**Subject: Six-axis milling robot for timber workshops**

Hello,

We build joinery machines and sell them through dealers to timber-frame workshops. Our customers want to bore, slot and trim logs and beams that are too long to turn round. We need a floor-standing six-axis robot arm that carries a milling spindle. We expect to sell 1,500 a year.

It should carry 150 kg, with the load's centre up to 250 mm in front of the tool flange and 200 mm off its axis. Reach is 2,700 mm to the wrist centre, all round the robot with no dead sector. The three main axes should manage 90°/s and the wrist axes 150°/s. The flange must follow ISO 9409-1-125-6-M10, so that dealers can fit other tools.

We supply the spindle: air-cooled, 6 kW, 24,000 rpm, ISO 30, 28 kg. Its foot has six M10 threads, in two rows 50 mm apart at 55 mm pitch. We also supply the cabinet, with six 600 V drives, 24 V and an RS-422 line. The robot's own supply should need one power plug and one data plug.

Workshops are dusty and reach 50 °C in summer, so we ask for IP65. Dealers cast a 1.2 m square foundation, and all floor fixings must stay on it. The complete machine may weigh 1,550 kg. Without its tool it must lift on an ordinary fork truck, with forks of 150 x 60 mm that spread to 1,000 mm overall.

Service is done on site by one fitter. He must be able to change the worn cables and air line to the spindle without touching the robot's own wiring, and to restore an axis's zero after a motor change with a hand-held probe. If the robot runs into an end stop at full speed, only cheap, replaceable parts may suffer.

Our works cost target is €32,000, with the spindle and without the cabinet.

Regards,
Head of Product

**Design reasoning**

## What the load asks of each joint

The reach is split into 350 mm from the vertical axis to the shoulder, 1,250 mm of link arm and 1,100 mm of forearm. That gives 2,701 mm to the wrist centre with the arm stretched.

The load weighs most on the shoulder with the arm level and stretched. The load's centre, ahead of the flange and off its axis, is up to 0.50 m from the wrist centre, so it can lie 1.25 + 1.10 + 0.50 = 2.85 m out: 150 x 9.81 x 2.85 = 4.2 kNm. I estimate the arm's own weight at another 6.1 kNm, so 10.3 kNm in all. Leant back to -146°, with the forearm level behind, it is 9.1, but the cylinder then gives only 4.9. The 4.2 left exceed the A2 motor's 4.1, so A2 needs a higher ratio, for which its speed leaves room.

| Axis | Needed, kNm | Motor x ratio x 0.8, kNm | Reducer rating, kNm |
|---|---|---|---|
| A1 | acceleration only | 27 Nm x 181 = 3.9 | 4.9 |
| A2 | 10.3, less 6.3 of balance = 4.0; leant back 4.2 | 27 Nm x 192 = 4.1 | 4.4 |
| A3 | 2.4 load + about 1.0 own = 3.4 | 4.1 | 4.4 |
| A4, A5 | 150 x 9.81 x 0.50 = 0.74 | 11 Nm x 119 = 1.05, set to 1.04 | 1.1 |
| A6 | 150 x 9.81 x 0.20 = 0.29 | 11 Nm x 89 = 0.78 | 0.7, which limits it |

A1 peaks at 9.5 kNm. With an estimated 2,400 kg m² at full stretch with the spindle, it reaches its 90°/s in about 0.4 s.

## Holding the arm up, and where the wrist motors go

| Choice | Sized for this brief | Result |
|---|---|---|
| Shoulder drive alone | 10,300 / (192 x 0.8) = 67 Nm of motor, and a reducer for 10.3 kNm | 2.5 times the motor; loses on cost and mass |
| Steel balance spring | 23 to 32 kN over 242 mm stores 14 kJ; at 200 J/kg that is 70 kg of wire | 25 kg heavier in wire alone |
| **Gas-loaded hydraulic cylinder** | about 45 kg complete, estimated | chosen |
| Wrist motors at the wrist | 33 kg moved 1.4 m outward adds 0.45 kNm to A2 | 4.45 kNm, over both motor and reducer |
| **Wrist motors behind the elbow** | needs three long shafts | chosen; nothing electric in the wrist |

The cylinder has a 63 mm bore and a 40 mm rod, so 1,861 mm² pulls. At 173 bar that is 32 kN, on a lever of 196 mm with the arm level: 6.3 kNm. Two 0.95 l accumulators hold the nitrogen. I estimate 244 bar after fast strokes in a 55 °C hall. The cylinder is sized for 250 bar, and a disc bursts at 330. Each cylinder is proved with oil at the disc's 330 bar, its ports plugged, before it is fitted. Its wall should do: even the 4.5 mm left under the O-ring's groove then carry 250 MPa at most, and S355 yields at 355.

A2 and A3 share one motor and one reducer size. A3 could be smaller, but one part number serves the cost target better.

## Turning more than a full circle

A1 turns ±185°, so a fixed stop can't work: the column would meet it before completing the circle. A lug under the column pushes a dog 68 mm either way along a rod instead. The drive could turn A1 at 110°/s, and with a load of 150 kg at full reach the arm would then carry about 6 kJ. A1 is therefore limited to 90°/s, which leaves 6 x (90/110)² = 4.0 kJ. Behind each polyurethane ring is a steel sleeve, 43 mm outside with a 3.5 mm wall, which by estimate folds at 115 kN. If the motor pushes on with its 9.5 kNm, 0.33 m from the axis, it cancels 29 of the 115 kN, and a sleeve folds 4.0 / (115 - 29) = 0.047 m. One of 60 mm could fold only 40, so the sleeves are 75 mm long and can fold 50. Sleeve, ring and rod are then replaced. The base cover is 820 mm across at its top, to clear the rod's ends.

The ears that hold the rod are part of the base casting, and 40 mm thick. They stand free for 30 mm below the rod's axis and are 80 mm wide there, so the sleeve's 115 kN bends them with 115,000 x 30 x 6 / (80 x 40²) = 162 MPa. At 30 mm thick it would be 288, and ductile iron yields at about 250. The first fold takes more than the mean 115 kN, and the ears yield at 177, so a sleeve's peak must be measured in a press.

The A1 reducer is hollow. A tube with a 90 mm bore takes the cables through it, and a loose spiral in the base takes up the turn.

## Three drives through one forearm

The A4, A5 and A6 shafts are nested tubes of 56, 41 and 28 mm outside diameter. They run 55 mm below the elbow axis, because the A3 pinion has to cross the forearm too. With its 16 mm radius and the outer tube's 28 mm, 11 mm remains between them.

In the fork, mitre gears turn the A5 and A6 drives sideways, and two belts carry them to the A5 axis. Gears run in sealed oil baths and the belts run dry. One hollow bevel shaft serves in three places.

## Holding the spindle at 45°

With the spindle along the flange axis, boring straight ahead would put A5 at zero, where A4 and A6 line up and the wrist loses a direction. At 45° the same cut leaves A5 well away from zero.

The spindle's 5.7 Nm peak on a 12 mm cutter makes 950 N. At the tip, 0.79 m from the A5 axis, that is 0.75 kNm. The tool's weight, about 55 kg with its mount, adds 0.24. Together they make 0.99 of A5's 1.04 kNm, without the cutter's radial force. That must be measured before release; if it uses up the rest, the spindle must sit closer to the wrist.

The wedge's beam and gussets would block the way to the flange screws. A separate adapter therefore goes on first, and the wedge is screwed to it outside the gussets.

## Materials and processes at 1,500 a year

This volume pays for foundry patterns and drilling jigs, but not for die-casting tools of this size.

| Pieces | Material | Process |
|---|---|---|
| Base, column | ductile iron | sand cast, milled |
| Link arm, forearm, wrist castings, belt cover | aluminium A356 | sand cast, milled |
| Pinions, bevel shafts, pivot pins | 16MnCr5 | turned, case-hardened, ground; gears hobbed |
| Tool flange, piston rod, tube hubs | 42CrMo4 | turned |
| Cylinder head, piston | ductile iron | turned from continuous-cast bar |
| Floor plates, adapter, brackets | S235 | laser cut, drilled, tapped |
| Spindle beam | S235 | sawn square tube, welded into the wedge |
| Base cover | ABS | formed hot |

An iron link arm with the same walls would add roughly 200 kg. That overloads A2 and uses up the whole margin under 1,550 kg. The castings need draft, cored rooms with openings for the core prints, and about 4 mm of stock on machined faces.

Motors, reducers, mitre gears, pulleys, belts, bearings, seals and accumulators are bought.

## Cables and the tool's hose

A board in one rear box reads six resolvers and six motor thermistors, and sends them over RS-422. That is what reduces the robot's data to one plug. The spindle's power, signals and air have their own sockets beside the robot's power plug.

These three lines part again behind a guard at the elbow. From there one hose runs to the tool, and a spring draws its slack back. A fitter unplugs and changes this length alone. Freeing the rest would take a second spiral through A1; does this length suffice for the buyer?

## Assembly and service

The column is built onto the A1 reducer and lowered onto the base. Twelve screws go in from below. Arm and forearm follow. The wrist is built on a bench and bolted on, and the long shafts go in from behind. Counterbalance, tool and harness follow, and the floor sheet and floor plates come last.

Each joint has a hardened notch and a feeler opposite it. A probe on the feeler finds zero after a motor change.

The four floor plates stand on the diagonals. They reach 600 mm out along these, yet fit a 1,025 mm square.

## Check against the brief

| Target | Verdict |
|---|---|
| 150 kg, 250 mm ahead, 200 mm aside | missed with the arm leant back, where A2 needs 4.2 kNm and has 4.1, until its ratio is raised; level it needs 4.0, and both rest on estimated weights |
| 2,700 mm reach | met, 2,701 mm |
| No dead sector | met, 370° of turn |
| 90 and 150°/s | to be tested; drives are set for 90°/s on A1, 100 to 110 on A2 and A3, and 170 to 238 on the wrist |
| ISO flange, spindle foot | met: six M10 on 125 mm round an 80 mm bore; six holes in rows 50 mm apart, at 55 mm pitch |
| One power and one data plug | met; the tool has its own |
| IP65 | to be tested |
| 50 °C | to be tested; 244 bar estimated at 55 °C; the motors' maker must say what torque they keep at 50 °C |
| 1.2 m foundation | met, 1,025 mm |
| 1,550 kg | met by estimate, 1,370 kg |
| Fork truck | to be tested for balance and length of fork, with the forearm folded upright; the forks fit, in pockets of 180 x 80 mm with 822 mm between centres |
| Changing the spindle's lines | met from the elbow to the tool; missed from base to elbow, where they belong to the robot's cable set |
| Zeroing on site | to be tested by one fitter |
| Crash costs cheap parts only | missed on A2 and A3: at 100°/s the load alone brings A2 150 x 2.85² / 2 x 1.75² = 1.9 kJ, or 24 J per cm³ of buffer, and A3 about as much per cm³, more than rubber or polyurethane absorbs, so both need folding sleeves; A5's buffers must be worked out; A1 is to be tested: by estimate its sleeves take (115 - 29) x 0.050 = 4.3 kJ, and need 4.0 with 150 kg at full reach; whether the A2 bearings survive is for their maker to say; A4 and A6 have software limits only |
| €32,000 | not costed, which must be done before release; shared drives, shared shafts and laser-cut tool parts serve it |

Weak spots, all still open:

- The balance cylinder pulls 140 mm beside the A2 bearings and tilts them with 32 x 0.14 = 4.5 kNm at rest. With A1 at peak torque I estimate 13.4 kNm. Whether they bear that even briefly is for the reducer's maker to say; if not, A2 needs a larger reducer. He must also answer for a crash, in which the stop brakes A1 with 115 x 0.33 = 38 kNm, four times that peak; if the bearings can't bear it, the stop must brake over a longer way.
- For lifting, the arm must be folded exactly as prescribed: A2 at -146° and A3 at 56°, with the forearm upright, which makes the robot 2.8 m high. With the forearm folded forward, the centre of mass would lie only about 40 mm inside the pockets' front edges, by estimate. That is too little against tipping, and ordinary forks of 1.2 m wouldn't reach the foremost edge, about 1.4 m ahead of the motors behind the elbow. With the forearm upright and without the tool's 55 kg, the centre of mass lies about 1.0 / (1.315 x 9.81) = 0.08 m further back, so about 120 mm inside, and such forks just reach. The balance must still be worked out for a braking truck and an inexact fold.
- With the hose fitted, the controller must keep A4 to A6 from their combined ends, where it would kink. This limit and A1's 90°/s can only be set in the buyer's cabinet. Without the second, a crash at 110°/s would bring 6 kJ to sleeves that take 4.3.
- Position is measured at the motors, so reducer wind-up under cutting load goes unseen. It must be worked out from the reducers' stiffness, and the buyer asked what error his joints allow.
- The twelve screws between the base and the A1 reducer can be reached only from under the base. A stand must carry the robot whenever a fitter reaches under it.

The model below has no second spiral for the tool's lines, no longer braking way for A1, no higher ratio on A2, no sleeves on A2 and A3 and no stand. To do next:

1. Holding up release: A2's ratio, the stops of A2, A3 and A5, the peak force of A1's sleeves, the cutter's force on A5, the reducers' wind-up, the motors' torque at 50 °C, the costing, the first cylinder's proof at 330 bar, the balance on a fork truck and the reducer maker's answer on the 13.4 kNm and on a crash.
2. Before cables are ordered: the buyer's answer on the tool's lines.
3. Before the first robot is assembled: the stand, since the twelve screws, floor sheet and floor plates all go in from below.
4. Before the first robot runs: A1's 90°/s and the limit on A4 to A6, set and checked in the buyer's cabinet.

design.py (build123d, millimetres) builds the pieces and their assembly, and ends with product, the parts list, where each made piece names the folder of its shop programs. Its other words: bodies: what moves as one, the first standing still; joins: how the copies of a body hold; joints: a tree, each at 0 in the pose drawn; flexible: thin and springy; stops: copies that meet at the end of a range; loops: pins that close a linkage; couples: gears, screws, belts and cables; order: each copy with the way it comes from, and how far; show: about six seconds of the product at work; stands: false if it is held, hung or bolted down; mounted: what a wall, door or bench holds; in_place: wound, tied or threaded where it sits; yearly: how many are made in a year; spec: the ratings, loads, sizes and flows of such a product; drives: what moves each axis; tools: tool points with their payload; unit: two parts of one bought reducer or screw; harnesses: wires and cables with their ends, holds and runs, cut to length. Part 1 of 8:

FILE: design.py
"""Six-axis industrial robot for 150 kg and 2700 mm of reach, with a milling spindle and its hose package."""
import math
from bisect import bisect
from dataclasses import dataclass
from functools import cache
from typing import NamedTuple

from build123d import *


X, Y, Z, O = Vector(1, 0, 0), Vector(0, 1, 0), Vector(0, 0, 1), Vector(0, 0, 0)
SIDE = Plane(O, X, -Y)  # a link's side view: x along it, y up
STOCK = 4  # on the machined faces of castings
DRAFT = 2
# thread: pitch, clearance hole, head, counterbore, key (ISO 4762). Screws are of class 10.9; they and all studs go in with threadlocker
METRIC = {3: (0.5, 3.4, 5.5, 6.5, 2.5), 4: (0.7, 4.5, 7, 8, 3), 5: (0.8, 5.5, 8.5, 10, 4), 6: (1, 6.6, 10, 11, 5), 8: (1.25, 9, 13, 15, 6), 10: (1.5, 11, 16, 18, 8),
          12: (1.75, 13.5, 18, 20, 10), 16: (2, 17.5, 24, 26, 14), 20: (2.5, 22, 30, 33, 17), 24: (3, 26, 36, 40, 19)}
FINE = {8: 1, 10: 1, 12: 1.5, 16: 1.5}  # pitches of the oil and hydraulic ports (ISO 9974)
# bore, outside, thickness (ISO 7089, 300 HV). They keep the pressure under the heads of preloaded screws below 250 MPa on cast aluminium
WASHERS = {6: (6.4, 12, 1.6), 10: (10.5, 20, 2), 16: (17, 30, 3), 24: (25, 44, 4)}


class Holes(NamedTuple):
    """Holes that go into a plane: drilled, tapped, reamed, or sunk with a flat floor."""
    plane: Plane
    spots: list
    d: float
    depth: float
    kind: str = "drilled"
    fine: bool = False

    @property
    def pitch(self):
        return 0 if self.kind != "tapped" else FINE[self.d] if self.fine else METRIC[self.d][0]


class Seat(NamedTuple):
    """A round seat, or with no depth a round face; all that stands over it up to `over` is cleared. lead: its chamfer."""
    plane: Plane
    d: float
    depth: float = 0
    lead: float = 0
    over: float = 2 * STOCK


class Flat(NamedTuple):
    """A milled face w x h with corners r, cleared up to `over`."""
    plane: Plane
    w: float
    h: float
    over: float = 3 * STOCK
    r: float = 25


def placed(frame, plane):
    return Plane(frame.location * plane.location)


class Bolts(NamedTuple):
    """Screws across a joint face: the plane looks toward their heads, which bear `grip` above it, or on a washer that lies there."""
    plane: Plane
    spots: list
    size: int
    length: float
    grip: float
    washer: tuple = (0, 0, 0)

    def on(self, frame):
        return self._replace(plane=placed(frame, self.plane))

    def places(self):
        return [self.plane.location * Pos(x, y, self.grip) for x, y in self.spots]

    def tapped(self, depth=None):
        return Holes(self.plane, self.spots, self.size, depth or self.length - self.grip - self.washer[2] + max(2, math.ceil(1.5 * METRIC[self.size][0])), "tapped")

    def clear(self, past=1):
        return Holes(self.plane.offset(self.grip), self.spots, METRIC[self.size][1], self.grip + past)

    def sunk(self, depth):
        return Holes(self.plane.offset(self.grip + depth), self.spots, max(METRIC[self.size][3], round(1.1 * self.washer[1])), depth, "sunk")


class Belt(NamedTuple):
    """An AT5 belt round two like pulleys at x = 0 and x = centres of its plane; a roller at x = idler pushes one run out by `lift`."""
    plane: Plane
    teeth: int
    centres: float
    idler: float
    lift: float


def polar(r, angle):
    return r * math.cos(math.radians(angle)), r * math.sin(math.radians(angle))


def circle(d, count, first=0):
    return [polar(d / 2, first + 360 * k / count) for k in range(count)]


def grid(xs, ys):
    return [(x, y) for x in xs for y in ys]


def port(plane, size, depth):
    return Holes(plane, [(0, 0)], size, depth, "tapped")


def oil_port(plane, size, depth):
    return port(plane, size, depth)._replace(fine=True)


def pitch_r(teeth):
    return teeth * BELT_PITCH / (2 * math.pi)


# Axes
PLATE_T = 25
SHOULDER_X, SHOULDER_Z, LINK_L, ELBOW_DROP, FOREARM_L, FLANGE_X = 350, 750, 1250, 55, 1100, 210
POSE = {"A1": 49, "A2": -36.5, "A3": 60.5, "A4": 111, "A5": -91, "A6": -2}
RANGE = {"A1": (-185, 185), "A2": (-146, 0), "A3": (-119, 155), "A4": (-350, 350), "A5": (-125, 125), "A6": (-350, 350)}
BASE = Pos(0, 0, PLATE_T) * Rot(0, 0, -90)
COLUMN = BASE * Rot(0, 0, -POSE["A1"])
LINK = COLUMN * Pos(SHOULDER_X, 0, SHOULDER_Z) * Rot(0, POSE["A2"], 0)
ARM = LINK * Pos(LINK_L, 0, 0) * Rot(0, POSE["A3"], 0)
FORK = ARM * Pos(FOREARM_L, 0, -ELBOW_DROP) * Rot(-POSE["A4"], 0, 0)
SWIVEL = FORK * Rot(0, POSE["A5"], 0)
FLANGE = SWIVEL * Pos(FLANGE_X, 0, 0) * Rot(-POSE["A6"], 0, 0)


# Reducers: z = 0 is the face of the case's flange, and the output looks toward +z
@dataclass(eq=False)
class Reducer:
    flange: float
    body: float
    carrier: float
    bore: float
    rear: float
    out: float
    case_bolts: Bolts
    out_spots: list
    out_size: int
    pins: int = 0
    sun: int = 0
    planet: int = 0

    def out_bolts(self, length, grip, *washer):
        return Bolts(Plane.XY.offset(self.out), self.out_spots, self.out_size, length, grip, *washer)


RV_A1 = Reducer(570, 500, 440, 110, 35, 75, Bolts(Plane.XY, circle(536, 16, 11.25), 16, 55, 30), circle(300, 12, 15), 16, 64, 192, 48)
RV_ARM = Reducer(366, 300, 250, 40, 35, 75, Bolts(Plane.XY, circle(334, 16, 11.25), 16, 55, 30), circle(200, 12, 15), 16, 52, 18, 66)
CYCLO = Reducer(236, 194, 150, 70, 14, 54, Bolts(Plane.XY, circle(216, 20, 9), 8, 35, 22), circle(124, 12, 15), 10)
CYCLO_A6 = Reducer(200, 156, 124, 56, 14, 42, Bolts(Plane.XY, circle(178, 20, 9), 6, 25, 12), circle(100, 6, 15), 10)
WRIST_RATIO, FLANGE_RATIO = 119, 89
GEAR_M, PINION_Z, BACKLASH = 1.5, 18, 0.08
PIN_D, ECCENTRIC, CAM_D, JOURNAL_D, POST_D = 8, 1.8, 44, 30, 39
DISC_Z, DISC_T = (-9, 11), 18
PLANET_Z, MAIN_BEARING_Z, MAIN_BEARING_W, MAIN_SEAL_Z = (-52, -37), (-35, 31), 24, 57
CENTRE_GEAR_Z = (-73, -38)
CENTRING_D = 64
DOWEL, DOWEL_SPOTS = (16, 40), circle(200, 2)  # they clock the link arm on the A2 and A3 carriers
CORD, THICK_CORD, SQUEEZED, CORD_CHAMFER, CORD_GROOVE = 2, 2.5, 0.8, 2.75, 3.3  # O-rings: the thin lie in a chamfer or under a pilot, the thick in a groove


# Servo motors: z = 0 is the flange face, the sockets look toward +x
@dataclass(eq=False)
class Motor:
    side: float
    length: float
    pilot: float
    shaft: float
    bolts: Bolts


MAIN_MOTOR = Motor(190, 235, 180, 45, Bolts(Plane(O, X, -Z), circle(215, 4, 45), 12, 30, 14))
WRIST_MOTOR = Motor(126, 205, 110, 25, Bolts(Plane(O, X, -Z), circle(145, 4, 45), 8, 20, 12))
MOTOR_PILOT_H = 4
SHAFT_END_D, SHAFT_END = 20, (21, 61)  # of a wrist motor; a screw draws its pulley up to the shoulder
MOTOR_END_BOLT = Bolts(Plane.XY.offset(SHAFT_END[1]), [(0, 0)], 6, 16, 1, (6.6, 28, 3))
PINION_D, PINION_PLUG, PINION_REACH = 24, (-20, 20), 59
PINION_SCREW = (8, 8)  # a set screw in the motor's shaft locks the plug by its key
MAIN_KEY, WRIST_KEY, A5_END_KEY = (8, 7, 32, 4), (6, 6, 14, 3.5), (5, 5, 20, 3)  # DIN 6885 A: width, height, length, depth of seat
LONG_KEY, MOTOR_KEY, GEAR_KEY = (6, 6, 22, 3.5), (6, 6, 32, 3.5), (6, 4, 14, 2.5)

# Base
FOOT_D, FOOT_T, BOLT_SEAT, FOOT_PCD = 1000, 30, 33, 940  # a 36 socket has room on each bolt, straight from above
PLATE_ANGLES, BOLT_SPREAD = (45, 135, 225, 315), 8
PLATE_X, PLATE_W, ANCHORS = (380, 600), 300, grid([560], (-110, 0, 110))
COVER_R, COVER_Z, COVER_T = (434, 410), (100, 318), 3
BASE_BACK, BASE_WALL_W, BASE_WALL_TOP = -410, 450, 300
CONE, CONE_INSIDE = [(408, 98), (234, 225)], [(246, 196), (420, 69)]  # (r, z) of the 16 mm cone that carries the A1 reducer on the foot ring
FLOOR_D, FLOOR_SUNK = 878, 8  # a sheet closes the base, and the cables' loop glides on it
FLOOR_BOLTS = Bolts(Plane(Z * FLOOR_SUNK, X, -Z), circle(864, 8, 22.5), 5, 12, 3)
A1_GEAR = Plane((0, 0, 300), -X, -Z)
A1_BOLTS = RV_A1.out_bolts(50, 26).on(A1_GEAR)
COVER_SLOPE = (COVER_R[0] - COVER_R[1]) / (COVER_Z[1] - COVER_Z[0])
COVER_SCREWS = [Plane((*polar(COVER_R[0] - 14 * COVER_SLOPE, a), COVER_Z[0] + 14), (*polar(1, a + 90), 0), (*polar(1, a), COVER_SLOPE)) for a in (-135, -70, 0, 70, 135)]
BOX, BOX_WALL, BOX_R, BOX_WINDOW = (290, 180, 170), 6, (14, 44), 80  # connector boxes: width, height, depth
BOX_AT = [Plane((BASE_BACK, side * 150, 203), Y * -side, -X) for side in (1, -1)]  # +x of each looks to the middle
BOX_WINDOW_X, GROMMET_LIP, GROMMET_BORES = 88, 3, (44, 20)  # the grommets close round the power and the data cables
BOX_BOLTS = Bolts(Plane.XY, grid((-45, 110), (-62, 62)), 8, 20, 8, (8.7, 14, 1))  # on bonded seals
GASKET_T, LID_SPACER, LID_T = 3, (6.4, 10, 2), 5  # the spacers let the foam be squeezed by a third
LID_BOLTS = Bolts(Plane.XY.offset(BOX[2]), grid((-133, 133), (-78, 78)), 6, 16, LID_SPACER[2] + LID_T)
BOARD, BOARD_AT, STANDOFF = (150, 100, 1.6), (-42, 0), 8  # resolver board
BOARD_HOLES = grid((-70, 0, 70), (-45, 45))
BOARD_BOSSES = Plane((*BOARD_AT, BOX_BOLTS.grip + 4))
BOARD_PLANE = BOARD_BOSSES.offset(STANDOFF)
BOARD_BOLTS = Bolts(BOARD_PLANE, BOARD_HOLES, 3, 6, BOARD[2])
ROUND_SOCKET_D, DATA_SOCKET, TOOL_SOCKETS, AIR_SOCKET = 25, (-40, 0), grid([-90], (-35, 35)), (-35, 0)
POWER_SOCKET, POWER_CUT = (55, 0), (108, 36)
POWER_BOLTS = Bolts(Plane.XY, grid((-65, 65), (-16, 16)), 4, 8, 4)  # size 24 B bulkhead housing
TUBE_D, TUBE_BORE, TUBE_L, TUBE_FLANGE, TUBE_RING_Z = 100, 90, 215, 150, 55  # cable tube through A1
TUBE_BOLTS = Bolts(Plane.XY.offset(RV_A1.out), circle(132, 4, 45), 6, 16, 6)
BASE_CLAMP = Plane((*polar(215, 105), 170), (*polar(1, 120), 0), -Z)
BASE_EARTH, EARTH_LUG_Z = Plane((-290, 165, 172), -Y, Z), 8
A1_DRAIN, DRAIN_PLUG = Plane((0, 190, A1_BOLTS.plane.origin.Z)), Plane((0, 290, 208), X, Y)  # A1's oil is let out through the carrier and the base's flange
# A1's trailing stop: a lug under the column pushes a dog along a rod and into a buffer, at either end of more than a full turn.
# In a crash at full speed and reach, 4.0 kJ with 150 kg, the steel sleeve behind the buffer folds up by 47 at about 115 kN; sleeve, buffer and rod are then replaced
STOP_ROD, STOP_ROD_D, STOP_EAR_T = Plane((328, 0, 276), X, Y), 35, 40
DOG, DOG_TRAVEL, RING_BUFFER, CRUSH_SLEEVE = (STOP_ROD_D + 0.1, 80, 36), 68, (STOP_ROD_D - 0.2, 46, 8), (STOP_ROD_D + 1, 43, 75)
STOP_EAR = DOG_TRAVEL + DOG[2] / 2 + RING_BUFFER[2] + CRUSH_SLEEVE[2]

# Column
RIM_R, RIM_Z, DECK_Z = 415, (322, 338), 414
DRUM_R, DRUM_Y, MOTOR_WELL = 255, (10, 205), 440
TAIL, TAIL_R, WALL_Y = (-470, 700), 60, 115  # pivot of the counterbalance
TAIL_END, TAIL_WALL = -150, 14  # the closed box that carries it
A1_MOTOR = Plane((-GEAR_M * (RV_A1.sun + PINION_Z) / 2, 0, DECK_Z), -X, -Z)  # its sockets look to the rear, out of the counterbalance's swing
A2_GEAR = Plane((SHOULDER_X, DRUM_Y[0], SHOULDER_Z), X, -Y)
A2_MOTOR = Plane((SHOULDER_X, DRUM_Y[0] - PLANET_Z[1] - 1 + PINION_REACH, SHOULDER_Z), -X, -Y)
# The castings meet their buffers face on, OVERRUN degrees past each end of A1, A2, A3 and A5. A buffer that has taken a crash at speed is replaced
STOP_R, STOP_HALF, STOP_H, OVERRUN = 210, 9, 60, 1
SHOULDER_BUFFER, ELBOW_BUFFER = (50, 40), (40, 20)
A2_STOPS = [(placed(A2_GEAR, Plane(O, (*polar(1, side * (STOP_HALF + OVERRUN) - end), 0), Z)), side) for end, side in zip(RANGE["A2"], (1, -1))]
A2_BUFFERS = [placed(at, Plane((STOP_R, side * SHOULDER_BUFFER[1], STOP_H - 26), X, Y * -side)) for at, side in A2_STOPS]
DRUM_PAD_Z = SHOULDER_Z + DRUM_R + 19
LIFTING_BOSSES = [Plane((SHOULDER_X, 100, DRUM_PAD_Z)), Plane((TAIL[0], -45, TAIL[1] + TAIL_R + 18))]  # M24, for the eyebolts that carry the bare column in assembly
# The robot is lifted by a fork-lift truck from behind, in a pocket on each side, folded to A2 -146 and A3 56, with the forearm upright
POCKET_T = 15
POCKET, POCKET_AT = (200, 100, 10, 330), (30, 411, 545)  # width, height, wall, length; the middle of the one beside the A2 motor
POCKET_BOLTS = Bolts(Plane((POCKET_AT[0], POCKET_AT[1] - POCKET[0] / 2 - POCKET_T, 372), -X, Y), grid((-70, 70), (0, 100)), 16, 40, POCKET_T)
REAR_POCKET_AT = (-420, -POCKET_AT[1], POCKET_AT[2])  # the other stands behind the link arm
REAR_POCKET_BOLTS = Bolts(Plane((-358, TAIL_END - 16, 432), X, -Y), [(x - 0.4 * z, z) for x, z in grid((-32, 32), (-50, 50))], 16, 40, 20)  # on a flange and two webs, at the tail's end
POCKET_FLANGE, WEB_T, WEB_OUT = (190, -72, 160), 12, 86  # width, lower and upper edge
WALL_BOSSES = [Plane((x, DRUM_Y[1] - 4, 682), X, Y) for x in (-150, 30)]  # M12, for extra equipment
HOSE_D, TRUNK_D = 72, 49  # the tool's conduit and the robot's own
CLAMP_H, STUD, STUD_HOLE = 58, 12, 15  # a hose clamp's axis above its foot; its stud, as long as it is thick
RIM_BOSS_Z = RIM_Z[1] + 8
RING_CLAMPS = [Plane((*polar(388, a), RIM_BOSS_Z), (*polar(1, a), 0), Z) for a in (135, 88, -24)]
TRUNK_CLAMPS = [Plane((0, WALL_Y, 640), X, -Y), Plane((60, -330, RIM_BOSS_Z), (*polar(1, 62), 0), Z)]
LOW_CLAMP = Plane((-184, -246, RIM_BOSS_Z + 24), (*polar(1, 45), 0), Z)  # it holds the trunk down, under the accumulators' swing
COLUMN_PLUGS = [Plane((-110, -150, DECK_Z), X, Z), *[placed(A2_MOTOR, Plane((0, side * 112, 0), X, -Z)) for side in (1, -1)]]  # the oil is filled and drawn off through these

# Link arm: rows of x, lower and upper edge, inner and outer side (as distances from the robot's middle plane), fullness, parting
LINK_PART = 205
LINK_ROWS = [(-232, -232, 232, 85, 250, 6, LINK_PART), (20, -232, 232, 85, 335, 6, LINK_PART), (200, -205, 205, 110, 372, 7, LINK_PART), (450, -156, 156, 162, 378, 9, LINK_PART),
             (800, -130, 130, 174, 356, 9, LINK_PART), (1080, -128, 128, 178, 338, 9, LINK_PART), (1235, -150, 150, 178, 328, 7, LINK_PART), (1400, -150, 150, 178, 312, 6, LINK_PART)]
LINK_WEB, RIB, HUB_R, HUB_ROOM, PILOT = 262, 16, 240, 270, 8
HUB_FACE = Plane((0, DRUM_Y[0] - RV_ARM.out + PILOT, 0), X, Y)
A2_BOLTS = RV_ARM.out_bolts(60, 34, WASHERS[16]).on(Plane((0, DRUM_Y[0], 0), X, -Y))
A3_GEAR = Plane((0, -115, 0), X, -Y)
HEAD_FACE = Plane((LINK_L, A3_GEAR.origin.Y - RV_ARM.out + PILOT, 0), X, Y)
A3_BOLTS = RV_ARM.out_bolts(60, 34, WASHERS[16]).on(Plane(A3_GEAR.origin + X * LINK_L, X, -Y))
SIDE_POCKETS, MIDDLE_POCKETS, MIDDLE_HALF = (320, 485, 650, 800, 950, 1116), (320, 530, 920, 1110), 46
BAND_R, BAND_W, BAND_T, BAND_ANGLE, BAND_FROM = HUB_R + 1, 78, 2, 110, -120
BAND_Y = DRUM_Y[0] - 4
BAND_SCREWS = [Plane((polar(BAND_R + BAND_T, a)[0], BAND_Y - BAND_W + 7, polar(BAND_R + BAND_T, a)[1]), Y, (polar(1, a)[0], 0, polar(1, a)[1]))
               for a in (BAND_FROM + 5, BAND_FROM + BAND_ANGLE / 2, BAND_FROM + BAND_ANGLE - 5)]
LINK_CLAMPS = [Plane((330, -392, 0), Z, -Y), Plane((1080, -356, 0), (1, 0, 1), -Y)]
SPARE_BOSSES = [Plane((680, -376, 0), Z, -Y), Plane((830, -366, 0), Z, -Y)]
LINK_TRUNK_CLAMPS = [Plane((0, -102, 0), Z, -Y), Plane((LINK_L, -298, -WALL_Y), (*polar(1, 237), 0), Z)]
LINK_EARTH = Plane(LINK_TRUNK_CLAMPS[0].origin - Z * 55, X, -Y)

# Counterbalance: two accumulators of 0.95 l hold 115 bar of nitrogen, and oil is filled to 125 bar with the link arm upright, at 20 C.
# With the arm level it stands at 173 bar and takes 6300 N m off A2, which leaves the drive 4000 at most. A fast stroke heats the gas to 212 bar, or to 244 in a hall at 55 C; a bursting disc opens at 330.
# It pulls close beside the A2 reducer, and tilts its bearings with 4500 N m at rest and 5500 after a fast stroke
BALANCE_Y, LUG_R, EYE_W, EYE_R, EYE_L, PIVOT_D, NEEDLE_D = -140, 205, 50, 44, 80, 40, 47
WORKING_BAR = 250
BORE_D, BARREL_D, ROD_D, BARREL_Z, PISTON_W, HEAD_D, HEAD_L = 63, 80, 40, (101, 450), 36, 120, 105
CAP_Z, LOCK_NUT = (100, 130), (105, 15)  # the cap is backed off by up to a turn, until its eye lies square to the head's ports, and a slotted nut locks it there
ACCUMULATOR, ACCUMULATOR_WALL, SPLAY = (118, 166), 7, 20  # the elbows are locked with the accumulators turned outward, away from the A1 motor
ROD_L = 360  # from the eye's neck to the piston
SPIGOT_D, SPIGOT_Z = 76, BARREL_Z[1] - 12  # the barrel's end carries an O-ring into the head
HEAD_Z = SPIGOT_Z - 30
PORT_Z, PORT_FLAT, ELBOW_H = BARREL_Z[1] + 20, 54, 54
ELBOW_MOUTH = Plane((22, 0, ELBOW_H), Y, X)
THRUST_WASHER, PIVOT_SEAL = (PIVOT_D + 0.2, 62, 3), (PIVOT_D, NEEDLE_D, 4)
EYE_ROOM = EYE_W / 2 + THRUST_WASHER[2] + 0.5  # each way from an eye's middle; the cast clevis has 0.5 more
CLEVIS, TAIL_Y = EYE_ROOM + 0.5, BALANCE_Y + EYE_ROOM
PIVOT_FACE = Plane((0, -290, LUG_R), X, -Y)
PIVOT_L, REAR_PIVOT_L = 230, 180
KEEPER = (70, 30, 6)
KEEPER_BOLTS = Bolts(Plane.XY, grid((-22, 22), [-34]), 8, 20, KEEPER[2])
TAIL_FACE = Plane((TAIL[0], BALANCE_Y - EYE_ROOM + REAR_PIVOT_L, TAIL[1]), X, Y)

# Forearm: rows of x, lower and upper edge, half width each way, fullness
ARM_BACK, ARM_NOSE, ARM_WALL, BARREL_R = -290, 345, 13, 200
ARM_ROWS = [(ARM_BACK - STOCK, -290, 192, -94, 94, 9, 0), (-170, -289, 194, -97, 97, 6, 0), (0, -262, 186, -100, 100, 4, 0), (150, -222, 135, -116, 116, 2.8, 0),
            (260, -205, 98, -143, 143, 2.1, 0), (ARM_NOSE + STOCK, -207, 97, -152, 152, 2, 0)]
BELT_ROOM, BULKHEAD = (124, 442), (-220, -200)
A3_MOTOR = Plane((0, 100, 0), -X, -Y)
LONG_PINION_REACH = A3_MOTOR.origin.Y - A3_GEAR.origin.Y + PLANET_Z[1] + 1
PINION_SEAL, GEAR_WALL_Y = Plane((0, -34, 0), X, -Y), -41  # the seal's back, with its lip on the long pinion's shank
BACK_FACE = Plane((ARM_BACK, 0, -ELBOW_DROP), Y, -X)
NOSE_FACE = Plane((ARM_NOSE, 0, -ELBOW_DROP), Y, X)
BACK_PLATE, MOTOR_PITCH = (180, 468, 5), 165
# The A4 and A5 motors stand on slides. Pushed in, they leave their belts slack, which are led onto the pulleys through two side windows; jack screws then tighten them
MOUNT_T, MOUNT_L, MOUNT_GAP, MOUNT_TRAVEL, PULLEY_HOLE = 10, 144, 18, (8, 3), 120
SLIDE_EDGE, JACK_SCREW = MOUNT_L / 2 + MOUNT_GAP - MOTOR_PITCH, (5, 30, 8, 3.5)
JACK_THREADS = Holes(Plane((0, SLIDE_EDGE, MOUNT_T / 2), X, -Y), grid((-63, 63), [0]), JACK_SCREW[0], 25, "tapped")
WINDOW_FACE, WINDOW, WINDOW_COVER = Plane((-249, -98, -ELBOW_DROP), X, -Y), ((-23, 23), (35, 180)), (78, 396, 3)
WINDOW_BOLTS = Bolts(Plane.XY, grid((-31, 31), (-186, -80, 80, 186)), 5, 12, WINDOW_COVER[2])
BACK_BOLTS = Bolts(Plane.XY, grid((-76, 76), (-200, -115, -50, 50, 115, 200)), 10, 30, BACK_PLATE[2] + MOUNT_T)
RETAINER_BOLTS = Bolts(Plane.XY, grid([0], (-62, 62)), 5, 10, 3)
WRIST_MOTORS = [Plane((ARM_BACK - BACK_BOLTS.grip, 0, -ELBOW_DROP + k * MOTOR_PITCH), Y, X) for k in (1, -1, 0)]  # A4, A5, A6
BAR_T = 12
REAR_PAD = Bolts(Plane((-170, 0, 203), X, Z), grid((-30, 30), (-35, 35)), 10, 25, BAR_T)
FRONT_PAD = Bolts(Plane((155, 0, 180), X, Z), grid((-20, 20), (-35, 35)), 10, 25, BAR_T)
SIDE_PAD = Bolts(Plane((70, 118, -160), -X, Y), grid((-45, 45), [0]), 10, 25, 6)
# A cast tongue stands in the middle of the angle that the link arm never sweeps, its flanks parallel to the arm's edges at the two ends
TONGUE_R, TONGUE_L, TONGUE_DRAFT = 10, 52, 0.02
TONGUE_ANGLE, TONGUE_HALF = sum(RANGE["A3"]) / 2, 180 - (RANGE["A3"][1] - RANGE["A3"][0]) / 2 - OVERRUN
TONGUE_OUT = (LINK_ROWS[5][2] + ELBOW_BUFFER[1] + TONGUE_R) / math.sin(math.radians(TONGUE_HALF))
TONGUE = placed(SIDE, Plane((*polar(TONGUE_OUT, TONGUE_ANGLE), LINK_PART), (*polar(1, TONGUE_ANGLE), 0), Z))
A3_BUFFERS = [placed(TONGUE, Plane(Rot(0, 0, side * TONGUE_HALF) * Plane((TONGUE_L / 2, side * TONGUE_R, 0), X, (0, side, TONGUE_DRAFT)).location)) for side in (1, -1)]
ARM_PLUG = Plane((0, -68, BARREL_R + 3), X, Z)

# In-line wrist. Its gears run in three oil baths (A4 reducer, fork, swivel housing), each with two plugs; the belts run dry.
# The faces of covers, sleeves, shims and motor plates go together with liquid sealant
HOUSING_D, HOUSING_FLANGE, HOUSING_PILOT, HOUSING_PLAY, HOUSING_WALL = (222, 190), 284, 200, 0.16, 11
HOUSING_BOLTS = Bolts(Plane.XY, circle(256, 16, 11.25), 10, 45, 20, WASHERS[10])
FORK_ROOT = -412
A4_GEAR = Plane((FORK_ROOT, 0, 0), Y, -X)
A4_CASE_BOLTS = CYCLO.case_bolts._replace(length=45)  # their ends show in a ring on the fork's flange
HOUSING_L = FOREARM_L + FORK_ROOT - CYCLO.out - ARM_NOSE
A4_BOLTS = Bolts(Plane((0, 0, HOUSING_L), X, -Z), CYCLO.out_spots, CYCLO.out_size, 35, 18, WASHERS[10])
A5_GEAR = Plane((0, -68, 0), X, -Y)
A6_GEAR = Plane((142, 0, 0), Y, X)
THIN_LEG, THIN_R, THICK_LEG, THICK_R = (-150, -122), 103, (72, 125), (90, 76)
BALL_R, THROAT, NECK_R = 122, 106, 100
A5_BOLTS = CYCLO.out_bolts(35, 15, WASHERS[10]).on(A5_GEAR)
CAP_D, CAP_RIM, CAP_H = 184, 6, 11
CAP_BOLTS = Bolts(Plane.XY, circle(96, 4, 30), 6, 16, 3)
CAP_FACE = Plane((0, THIN_LEG[0], 0), X, -Y)
FORK_ROWS = [(-400, -99, 99, -99, 99, 2, 0), (-350, -100, 100, -102, 102, 2.1, 0), (-280, -102, 102, -106, 114, 2.6, 0), (-200, -102, 102, -108, 134, 3.4, 0), (-130, -100, 100, -108, 145, 4.5, 0), (-30, -96, 96, -108, 148, 6, 0)]
A5_CROSS, A6_CROSS = -305, -190  # the cross shafts in the fork
COVER_FACE, COVER_H, BELT_WAY = Plane((0, THICK_LEG[1], 0), X, Y), 50, 100
BELT_COVER_BOLTS = Bolts(Plane.XY, [polar(THICK_R[0] - 11, a) for a in (-90, -30, 30, 90)] + [(A5_CROSS + x, y) for x, y in (polar(THICK_R[1] - 11, a) for a in (90, 150, 210, 270))]
                         + [(A5_CROSS * k / 4, side * (THICK_R[0] - 11 + (THICK_R[1] - THICK_R[0]) * k / 4)) for k in (1, 2, 3) for side in (1, -1)], 6, 25, 13)
A5_BUFFERS = [Plane(Rot(0, side * (RANGE["A5"][1] + OVERRUN), 0) * Plane((165, -25, -side * THROAT), X, Z * side).location) for side in (1, -1)]
SWIVEL_PLUGS = [Plane((98, -8, side * 88), X, Z * side) for side in (1, -1)]
FORK_RECESS = Plane((-122, THIN_LEG[0], 0), X, -Y)
FORK_PLUGS = [Plane((-250, 0, side * 106), X, Z * side) for side in (1, -1)]
A4_PLUGS = [Plane((*polar(CYCLO.flange / 2 - 1, a), CYCLO.case_bolts.grip / 2), Z, (*polar(1, a), 0)) for a in (-90, 126)]
A4_INPUT_SEAL = (50, CYCLO.bore - 6, 4)
OIL_WAYS = Holes(A6_GEAR.offset(-CYCLO_A6.rear - 1), grid([SWIVEL_PLUGS[0].origin.Y], (-61, 61)), 8, 76)  # from the swivel housing's plugs to its bevel gears and the A5 reducer

# Bevel shafts and their bearing sleeves: z runs from the apex of the pitch cone along the shaft
# The mitre gears run at up to 11 m/s, and are bought as ground spiral pairs. Each is pressed onto its shaft, over a key and under a snap ring; the shims under the sleeves set the mesh
BEVEL_M, BEVEL_Z, BEVEL_FACE, BEVEL_BACKLASH, STUB_TOOTH, SPIRAL = 3, 20, 11, 0.15, 0.8, 35
MITRE_BORE, MITRE_Z, BEVEL_NOSE, MESH_LEAD = 30, (21, 38), 18, 400
BEVEL_SHAFT_D, BEVEL_SHOULDER, HOLLOW_L, SOLID_L = 35, 40, 125, 157
SLEEVE_D, SLEEVE_Z, BEARING_6907, BEARING_6820 = (70, 100), (40, 70, 90), (35, 55, 10), (100, 125, 13)
BEARING_6811, BEARING_6908, BEARING_6802, NEEDLE_2012, THRUST_2035 = (55, 72, 9), (40, 62, 12), (15, 24, 5), (20, 26, 12), (20, 35, 4)
BEARING_6207, SLEEVE_SEAL, NEEDLE_SEAL, SHIM_T = (35, 72, 17), (35, 50, 7), (20, 26, 4), 0.5  # the 6207 takes the belts' pull, 2200 N at most
SLEEVE_BOLTS = Bolts(Plane.XY.offset(SLEEVE_Z[1] - SHIM_T), circle(86, 4, 45), 5, 25, 14 + SHIM_T)
HALF_TOOTH = Rot(0, 0, 180 / BEVEL_Z)
A5_IN, A6_IN = Plane((A5_CROSS, 0, 0), Y, -X), Plane((A6_CROSS, 0, 0), Y, -X)
A5_ACROSS, A6_ACROSS = Plane((A5_CROSS, 0, 0), -X, Y), Plane((A6_CROSS, 0, 0), -X, Y)
TRUNNION, A6_LAST = Plane(O, X, Y), Plane(O, Y, X)
INNER_KEY, OUTER_KEY, INNER_PULLEY, OUTER_PULLEY = 102, 138, 94, 126
BELT_PITCH, BELT_W, BELT_TOOTH, PULLEY_W, ARM_TEETH = 5, 20, 1.8, 26, 60
A6_BELT, A5_BELT = Belt(Plane((A6_CROSS, INNER_PULLEY, 0), X, Y), 50, -A6_CROSS, 75, 6), Belt(Plane((0, OUTER_PULLEY, 0), -X, Y), 58, -A5_CROSS, 80, 9)
IDLER, IDLER_THROW, IDLER_H = (25, 52, 22), 3, 27  # a roller on an eccentric tightens each of these belts
IDLER_SPACERS = (0, OUTER_PULLEY - INNER_PULLEY)
IDLER_BOLTS = [Bolts(placed(belt.plane, Plane((belt.idler - IDLER_THROW, IDLER[1] / 2 + BELT_TOOTH - pitch_r(belt.teeth) - belt.lift, 1 - spacer))), [(0, 0)], 8, length, spacer + IDLER_H)
               for belt, spacer, length in zip((A6_BELT, A5_BELT), IDLER_SPACERS, (40, 70))]
PILOT_Z, A6_STUB_L = (-42, -37), 288
A5_SHAFT, A5_END_D, A5_SEAT_D = (-108, OUTER_PULLEY + PULLEY_W - 1), 17, 18  # a screw in each end draws the reducer's input and the pulley up to their shoulders
A5_SHOULDER = A5_GEAR.origin.Y + CYCLO.rear
A5_END_BOLTS = [Bolts(Plane(Z * z, X, out), [(0, 0)], 8, 16, 1, (8.4, 24, 2)) for z, out in zip(A5_SHAFT, (-Z, Z))]
# nested drive tubes: journal, seat, from and to along the forearm, depth of the seats, length of the journal, outside, length of the rear slot
A4_TUBE, A5_TUBE = (55, 50, -252, 626, 38, 41, 56, 28), (40, 35, -298, 700, 32, 40, 41, 42)
TUBE_WALL, TUBE_SLOT, A5_PULLEY_X = 3.5, 28, -284
# The A6 tube has a hub welded to each end, and is straightened and balanced after. One is shrunk onto the motor's keyed shaft, which keeps the whirling speed over 7000 rpm;
# the other slides on the input shaft's hardened spline, in assembly paste. The tube goes in and out with its motor
SPLINE_M, SPLINE_Z, SPLINE_D, SPLINE_L, SPLINE_PLAY, SPLINE_NECK = 1, 16, 17.8, 26, 0.04, (13, 14)
A6_TUBE_D, A6_TUBE_WALL, TUBE_HUB_D, TUBE_SOCKET = 28, 2, 31, 10
A6_TUBE_X = (WRIST_MOTORS[2].origin.X + SHAFT_END[1], FOREARM_L + A6_CROSS - A6_STUB_L)

# Tool flange: ISO 9409-1-125-6-M10
FLANGE_D, FLANGE_BORE = 160, 80
FLANGE_T = FLANGE_X - A6_GEAR.origin.X - CYCLO_A6.out
TOOL_FACE = Plane(O, Y, X)
ADAPTER_D, ADAPTER_T = 216, 20
TOOL_SPIGOT_D, TOOL_SPIGOT_IN = 60, 8  # a stepped spigot centres the adapter in the flange's bore, and the wedge plate on the adapter
ADAPTER_BOLTS = Bolts(Plane.XY, circle(125, 6), 10, 25, 9)
WEDGE_PLATE, WEDGE_T = (184, -85, 125), 15  # width, lower and upper edge
WEDGE_BOLTS = Bolts(Plane.XY.offset(ADAPTER_T), grid((-77, 77), (-50, 50)), 12, 30, WEDGE_T)
BEAM, BEAM_WALL, BEAM_Z, GUSSET_T, GUSSET_OUT, TOOL_ANGLE = 120, 8, (-20, 275), 8, 46, 45
SPINDLE_OUT, SPINDLE_FOOT = 245, 55
SPINDLE = Plane(Rot(0, -TOOL_ANGLE, 0) * Plane((0, 0, -SPINDLE_OUT), -Z, X).location)  # z along the cutter, x away from the beam
SPINDLE_BOLTS = Bolts(Plane((-SPINDLE_FOOT, 0, 0), Z, -X), grid((135, 190, 245), (-25, 25)), 10, 25, BEAM_WALL)
SPINDLE_Z, NOSE_D = (-150, -78, 52, 256, 298, 392), 104  # rear, body, seam, front flange, nose, its end
CUTTER_D, CUTTER_L, HOLDER_L = 12, 130, 60
ROD_ANGLE, HOLDER_ROD = 157, (30, 135, 305)  # the hose holder's rod: diameter, from and to
ROD = Plane(TOOL_FACE.location * Rot(0, 0, ROD_ANGLE) * Plane((0, 0, ADAPTER_T / 2), Z, X).location)
CROSS_CLAMP_Z = 238

# Mastering: with A2 at -90, A3 at 90 and the others at 0, a probe pushes each cartridge's feeler into a hardened notch on the neighbouring link. The notch runs along its plane's x
NOTCH_SHANK, NOTCH_D, NOTCH_H, NOTCH_DEPTH, FEELER_L, FEELER_GAP = (8, 7), 12, 6, 2, 28.5, 1.5
GAUGE_OUT = NOTCH_H + FEELER_GAP + FEELER_L
STRAP_L, STRAP_T = 68, 8  # a strap carries the cartridges of A4 and A6 over their reducers
STRAP_BOLTS = Bolts(Plane.XY, grid([0], (-7, 7)), 5, 16, STRAP_T)
STRAP_DOWEL, STRAP_DOWELS = (4, 16), grid([5], (-16, 16))  # two dowels, tight in both pieces, locate it
STRAP_GAUGE = Plane((STRAP_L, 0, STRAP_T))
A4_STRAP = Plane((FORK_ROOT + 10, 0, STRAP_T - GAUGE_OUT - HOUSING_D[1] / 2), -X, -Z)
A6_STRAP = Plane((128, FLANGE_D / 2 + GAUGE_OUT - STRAP_T, 0), X, Y)
A3_EAR, LONG_NOTCH_H = (-130, 150), 60
NOTCHES = {"A1": Plane((*polar(381, -120), BASE_WALL_TOP - 2), (*polar(1, -120), 0), Z),
           "A2": Plane((238, -25, 0), Y, X),
           "A3": Plane((-A3_EAR[1], A3_GEAR.origin.Y, A3_EAR[0]), (-A3_EAR[1], 0, A3_EAR[0]), -Y),
           "A4": Plane((0, -HOUSING_D[1] / 2, FOREARM_L - ARM_NOSE + A4_STRAP.origin.X - STRAP_L), Z, -Y),
           "A5": Plane((THIN_R, -130, 0), Y, X),
           "A6": Plane((FLANGE_D / 2, 0, A6_STRAP.origin.X + STRAP_L - FLANGE_X), Z, X)}
GAUGES = {"A1": NOTCHES["A1"].offset(GAUGE_OUT),
          "A2": Plane(Pos(SHOULDER_X, 0, SHOULDER_Z) * Rot(0, -90, 0) * NOTCHES["A2"].offset(GAUGE_OUT).location),
          "A3": Plane(Pos(LINK_L, 0, 0) * Rot(0, 90, 0) * NOTCHES["A3"].offset(GAUGE_OUT + LONG_NOTCH_H - NOTCH_H).location),
          "A4": placed(A4_STRAP, STRAP_GAUGE), "A5": NOTCHES["A5"].offset(GAUGE_OUT), "A6": placed(A6_STRAP, STRAP_GAUGE)}

# Hose package on the forearm
COLLARS = [Plane((218, 112, FRONT_PAD.plane.origin.Z + BAR_T), (*polar(1, 88), 0), Z), Plane((-190, 245, REAR_PAD.plane.origin.Z + BAR_T), (*polar(1, 79), 0), Z)]
TOP_CLAMP = Plane((331, -200, FRONT_PAD.plane.origin.Z), (*polar(1, 195), 0), -Z)
ARM_TRUNK_CLAMP = Plane((436, -175, FRONT_PAD.plane.origin.Z), (*polar(1, 12), 0), -Z)
SIDE_CLAMPS = [Plane((96, 104, 130), Z, Y), Plane((-200, 104, 112), Z, Y)]
SHELF_Z, SHELF_T, SHELF_W, SHELF_OUT = -186, 6, 150, 400
LOOP_CLAMP = Plane((90, 335, SHELF_Z - SHELF_T), (*polar(1, 78), 0), -Z)
GUARD_X, GUARD_T = 278, 6
# The hose package parts at A3: its two cables and its air line plug into an angle behind the guard
JUNCTION, JUNCTION_T, JUNCTION_LEGS, JUNCTION_W = Plane((GUARD_X - GUARD_T, 212, -10), -X, Y), 4, (64, 40), 110
JUNCTION_PORTS = [Plane((42, 0, z), X, -Y) for z in (36, -3, -38)]  # power, signals, air
JUNCTION_BOLTS = Bolts(Plane((0, 28, 0), Z, X), grid((-30, 30), [0]), 6, 10, JUNCTION_T)
HUB_POST, HUB_TILT = 250, 35  # the clamp in the link arm's hub leads the conduit out along A2
LOOP_PATH = [(-95, 355, -285), (-250, 325, -360), (-415, 290, -410), (-580, 270, -375), (-710, 265, -260), (-745, 270, -95), (-685, 280, 65), (-565, 285, 185),
             (-405, 280, 255)]  # the hose's loop, with 770 to spare
RETURN_SPRING, SPRING_SEAT, SEAT_GRIP = (86, 4, 42), 0.2, 26  # diameter, wire, coils; its seat, as a share of the loop, and the length of hose that this grips
COLLAR_BORE, COLLAR_BACK = HOSE_D + 1, 44


# Features that many pieces share

def cut(*shapes):
    add(list(shapes), mode=Mode.SUBTRACT)


def rod(d, z0, z1, plane=Plane.XY, at=(0, 0)):
    return Solid.make_cylinder(d / 2, z1 - z0, placed(plane, Plane((*at, z0))))


def block(xs, ys, zs, plane=Plane.XY):
    return Solid.make_box(xs[1] - xs[0], ys[1] - ys[0], zs[1] - zs[0], placed(plane, Plane((xs[0], ys[0], zs[0]))))


def chamfered(outline):
    """An outline of (diameter, z), with each corner that has a third number chamfered by it."""
    points = []
    for before, here, after in zip(outline[-1:] + outline[:-1], outline, outline[1:] + outline[:1]):
        if len(here) == 2:
            points.append(here)
            continue
        for other in (before, after):
            share = here[2] / math.hypot((other[0] - here[0]) / 2, other[1] - here[1])
            points.append((here[0] + (other[0] - here[0]) * share, here[1] + (other[1] - here[1]) * share))
    return points


def half_section(outline):
    return Face(Wire.make_polygon([(d / 2, 0, z) for d, z in chamfered(outline)]))


def turned(outline, plane=Plane.XY):
    return plane.location * Solid.revolve(half_section(outline), 360, Axis.Z)


def steps(*lengths, edge=0.5):
    """The outline of a shaft or bore from (diameter, from, to) in turn, chamfered at both ends."""
    points = [(d, z) for d, *ends in lengths for z in ends]
    return [(*points[0], edge), *points[1:-1], (*points[-1], edge)]


def closed(outside, inside=None):
    return outside + (inside[::-1] if inside else [(0, outside[-1][1]), (0, outside[0][1])])


def outline(corners):
    """A face through corners (x, y), or (x, y, radius) where they are rounded."""
    face = Face(Wire.make_polygon([c[:2] for c in corners]))
    for x, y, *radius in corners:
        if radius:
            face = face.fillet_2d(radius[0], [face.vertices().sort_by_distance((x, y, 0))[0]])
    return face if face.normal_at().Z > 0 else -face


def oblong(w, h, r, at=(0, 0)):
    return outline([(at[0] + a * w / 2, at[1] + b * h / 2, r) for a, b in ((-1, -1), (1, -1), (1, 1), (-1, 1))])


def hull(circles, grow=0.0):
    """The face that a band round circles (x, y, r), listed anticlockwise, encloses."""
    pairs = list(zip(circles, circles[1:] + circles[:1]))
    normals = [math.degrees(math.atan2(b[1] - a[1], b[0] - a[0]) - math.acos((a[2] - b[2]) / math.dist(a[:2], b[:2]))) for a, b in pairs]
    on = lambda c, angle: Vector(*c[:2]) + Vector(*polar(c[2] + grow, angle))
    edges = []
    for (a, b), now, following in zip(pairs, normals, normals[1:] + normals[:1]):
        edges += [Edge.make_line(on(a, now), on(b, now)), Edge.make_three_point_arc(on(b, now), on(b, now + (following - now) % 360 / 2), on(b, following))]
    return Face(Wire(edges))


def slab(circles, levels, plane=Plane.XY):
    """A drafted body on a hull: levels are (height, how far the outline has grown there)."""
    return Solid.make_loft([(plane.offset(z).location * hull(circles, grow)).outer_wire() for z, grow in levels], ruled=True)


def corners(xs, ys, r):
    return [(xs[0] + r, ys[0] + r, r), (xs[1] - r, ys[0] + r, r), (xs[1] - r, ys[1] - r, r), (xs[0] + r, ys[1] - r, r)]


def lean(height):
    return -abs(height) * math.tan(math.radians(DRAFT))


def crowned(z0, z1, r):
    """Levels from a parting at z0 to a top at z1, whose edge is rounded by r."""
    way = math.copysign(1, z1 - z0)
    return [(z0, 0)] + [(z1 - way * (r - polar(r, a)[1]), lean(z1 - z0) - r + polar(r, a)[0]) for a in (0, 22.5, 45, 67.5, 90)]


def boss(plane, d, depth, stock=STOCK):
    """A drafted boss under a plane, with stock above it."""
    return turned(closed([(d - 2 * lean(depth + stock), -depth), (d, stock)]), plane)


def hole(d, depth, kind, pitch):
    point = lambda size, z: [(size, -z), (0, -z - size / 2 * math.tan(math.radians(31)))]  # a 118 degree drill
    if kind == "tapped":
        return [(0, 1), (d, 1), (d, -depth), (d - pitch, -depth), *point(d - pitch, depth + 2 * pitch)]
    return [(0, 1), (d, 1), *([(d, -depth), (0, -depth)] if kind == "sunk" else point(d, depth))]


def removed(feature):
    """The metal that a machined feature takes away."""
    if isinstance(feature, Holes):
        return [turned(hole(feature.d, feature.depth, feature.kind, feature.pitch), placed(feature.plane, Plane((x, y, 0)))) for x, y in feature.spots]
    if isinstance(feature, Flat):
        return [feature.plane.location * Solid.extrude(oblong(feature.w, feature.h, feature.r), Z * feature.over)]
    plane, d, depth, lead, over = feature
    return [turned(closed([(d, -depth), *([(d, -lead), (d + 2 * lead, 0)] if lead else []), (d + 2 * lead, over)]), plane)]


def machine(features):
    for feature in features:
        cut(*removed(feature))


def involute(module, teeth, backlash, height=1.0):
    """A flank from root to tip, as (radius, half the tooth's angle)."""
    r, roll, pressure = module * teeth / 2, lambda a: math.tan(a) - a, math.radians(20)
    base, root = r * math.cos(pressure), r - 1.25 * height * module
    start = max(base, root)
    radii = [root] * (root < base) + [start + (r + height * module - start) * k / 4 for k in range(0, 5, 1 if teeth < 40 else 2)]
    return [(q, (math.pi * module / 2 - backlash) / (2 * r) + roll(pressure) - roll(math.acos(min(1, base / q)))) for q in radii]


def gear_outline(teeth, module=GEAR_M, backlash=BACKLASH):
    """A spur gear's or a spline's section, with a tooth on +x."""
    flank = involute(module, teeth, backlash)
    tooth = [(q, -a) for q, a in flank] + flank[::-1]
    return [polar(q, 360 * k / teeth + math.degrees(a)) for k in range(teeth) for q, a in tooth]


def gear_face(teeth, z, *sizes):
    return Face(Wire.make_polygon([(*p, z) for p in gear_outline(teeth, *sizes)]))


BEVEL_CONE = BEVEL_M * BEVEL_Z / math.sqrt(2)


def on_cone(height, share=1.0):
    """(diameter, z) of the point that stands `height` over a mitre gear's pitch cone at the heel, drawn in toward the apex by share."""
    return math.sqrt(2) * (BEVEL_CONE + height) * share, (BEVEL_CONE - height) * share / math.sqrt(2)


def bevel_flank():
    """One side of the tooth gap that lies on +x, from root to past the tip, at the heel."""
    teeth = BEVEL_Z * math.sqrt(2)
    flank = involute(BEVEL_M, teeth, BEVEL_BACKLASH, STUB_TOOTH)
    flank.append(tuple(2 * b - a for a, b in zip(*flank[-2:])))
    points = [Vector(*polar(on_cone(q - BEVEL_CONE)[0] / 2, math.degrees(math.pi / teeth - a) * math.sqrt(2)), on_cone(q - BEVEL_CONE)[1]) for q, a in flank]
    return [p * (BEVEL_CONE * math.sqrt(2) / (p.X + p.Z)) for p in points]


def bevel_gaps(hand):
    """The tooth gaps, wound so that they cross the cone's lines at the spiral angle."""
    gap = bevel_flank() + [Vector(p.X, -p.Y, p.Z) for p in bevel_flank()[::-1]]
    wound = lambda p: p.rotate(Axis.Z, hand * math.degrees(math.sqrt(2) * math.tan(math.radians(SPIRAL)) * math.log(p.length / (BEVEL_CONE - BEVEL_FACE / 2))))
    one = Solid.make_loft([Wire.make_polygon([wound(p * share) for p in gap]) for share in (0.58, 0.7, 0.83, 0.97, 1.12)])
    return [Rot(0, 0, 360 * (k + 0.5) / BEVEL_Z) * one for k in range(BEVEL_Z)]


def key_plane(d, z, key):
    """The floor of a keyseat on the +x side of a shaft."""
    return Plane((d / 2 - key[3], 0, z), Z, X)


def key_shape(key, plane=Plane.XY):
    w, h, length, _ = key
    return plane.location * Solid.extrude(hull([((w - length) / 2, 0, w / 2), ((length - w) / 2, 0, w / 2)]), Z * h)


def keyway(d, key, z0, z1):
    return block((0, d / 2 + key[1] - key[3] + 0.3), (-key[0] / 2, key[0] / 2), (z0, z1))


def groove(d, bottom, z, width):
    return [(d, z), (bottom, z), (bottom, z + width), (d, z + width)]


# Sculpted links

def section(x, y0, y1, z0, z1, n, mid, slope):
    """The outline across X at x: y0 to y1 wide at the parting mid, z0 to z1 high. n: 2 an ellipse, 3 full, 6 nearly square. Both halves lean in from mid by slope, the draft."""
    y, half, full, edges = (y0 + y1) / 2, (y1 - y0) / 2, 2 ** (-1 / n), []
    reach, weight = min((8 * full - 4) / 3, 1), max((2 * full - 1) / (6 - 6 * full), 1)
    for side, z, order in ((1, z1, 1), (-1, z1, -1), (-1, z0, 1), (1, z0, -1)):
        start, corner, crown = Vector(x, y + side * half, mid), Vector(x, y + side * max(half - slope * abs(z - mid), 0.4 * half), z), Vector(x, y, z)
        edges.append(Edge.make_bezier(*[start, start + (corner - start) * reach, crown + (corner - crown) * reach, crown][::order], weights=[1, weight, weight, 1]))
    return Wire(edges)
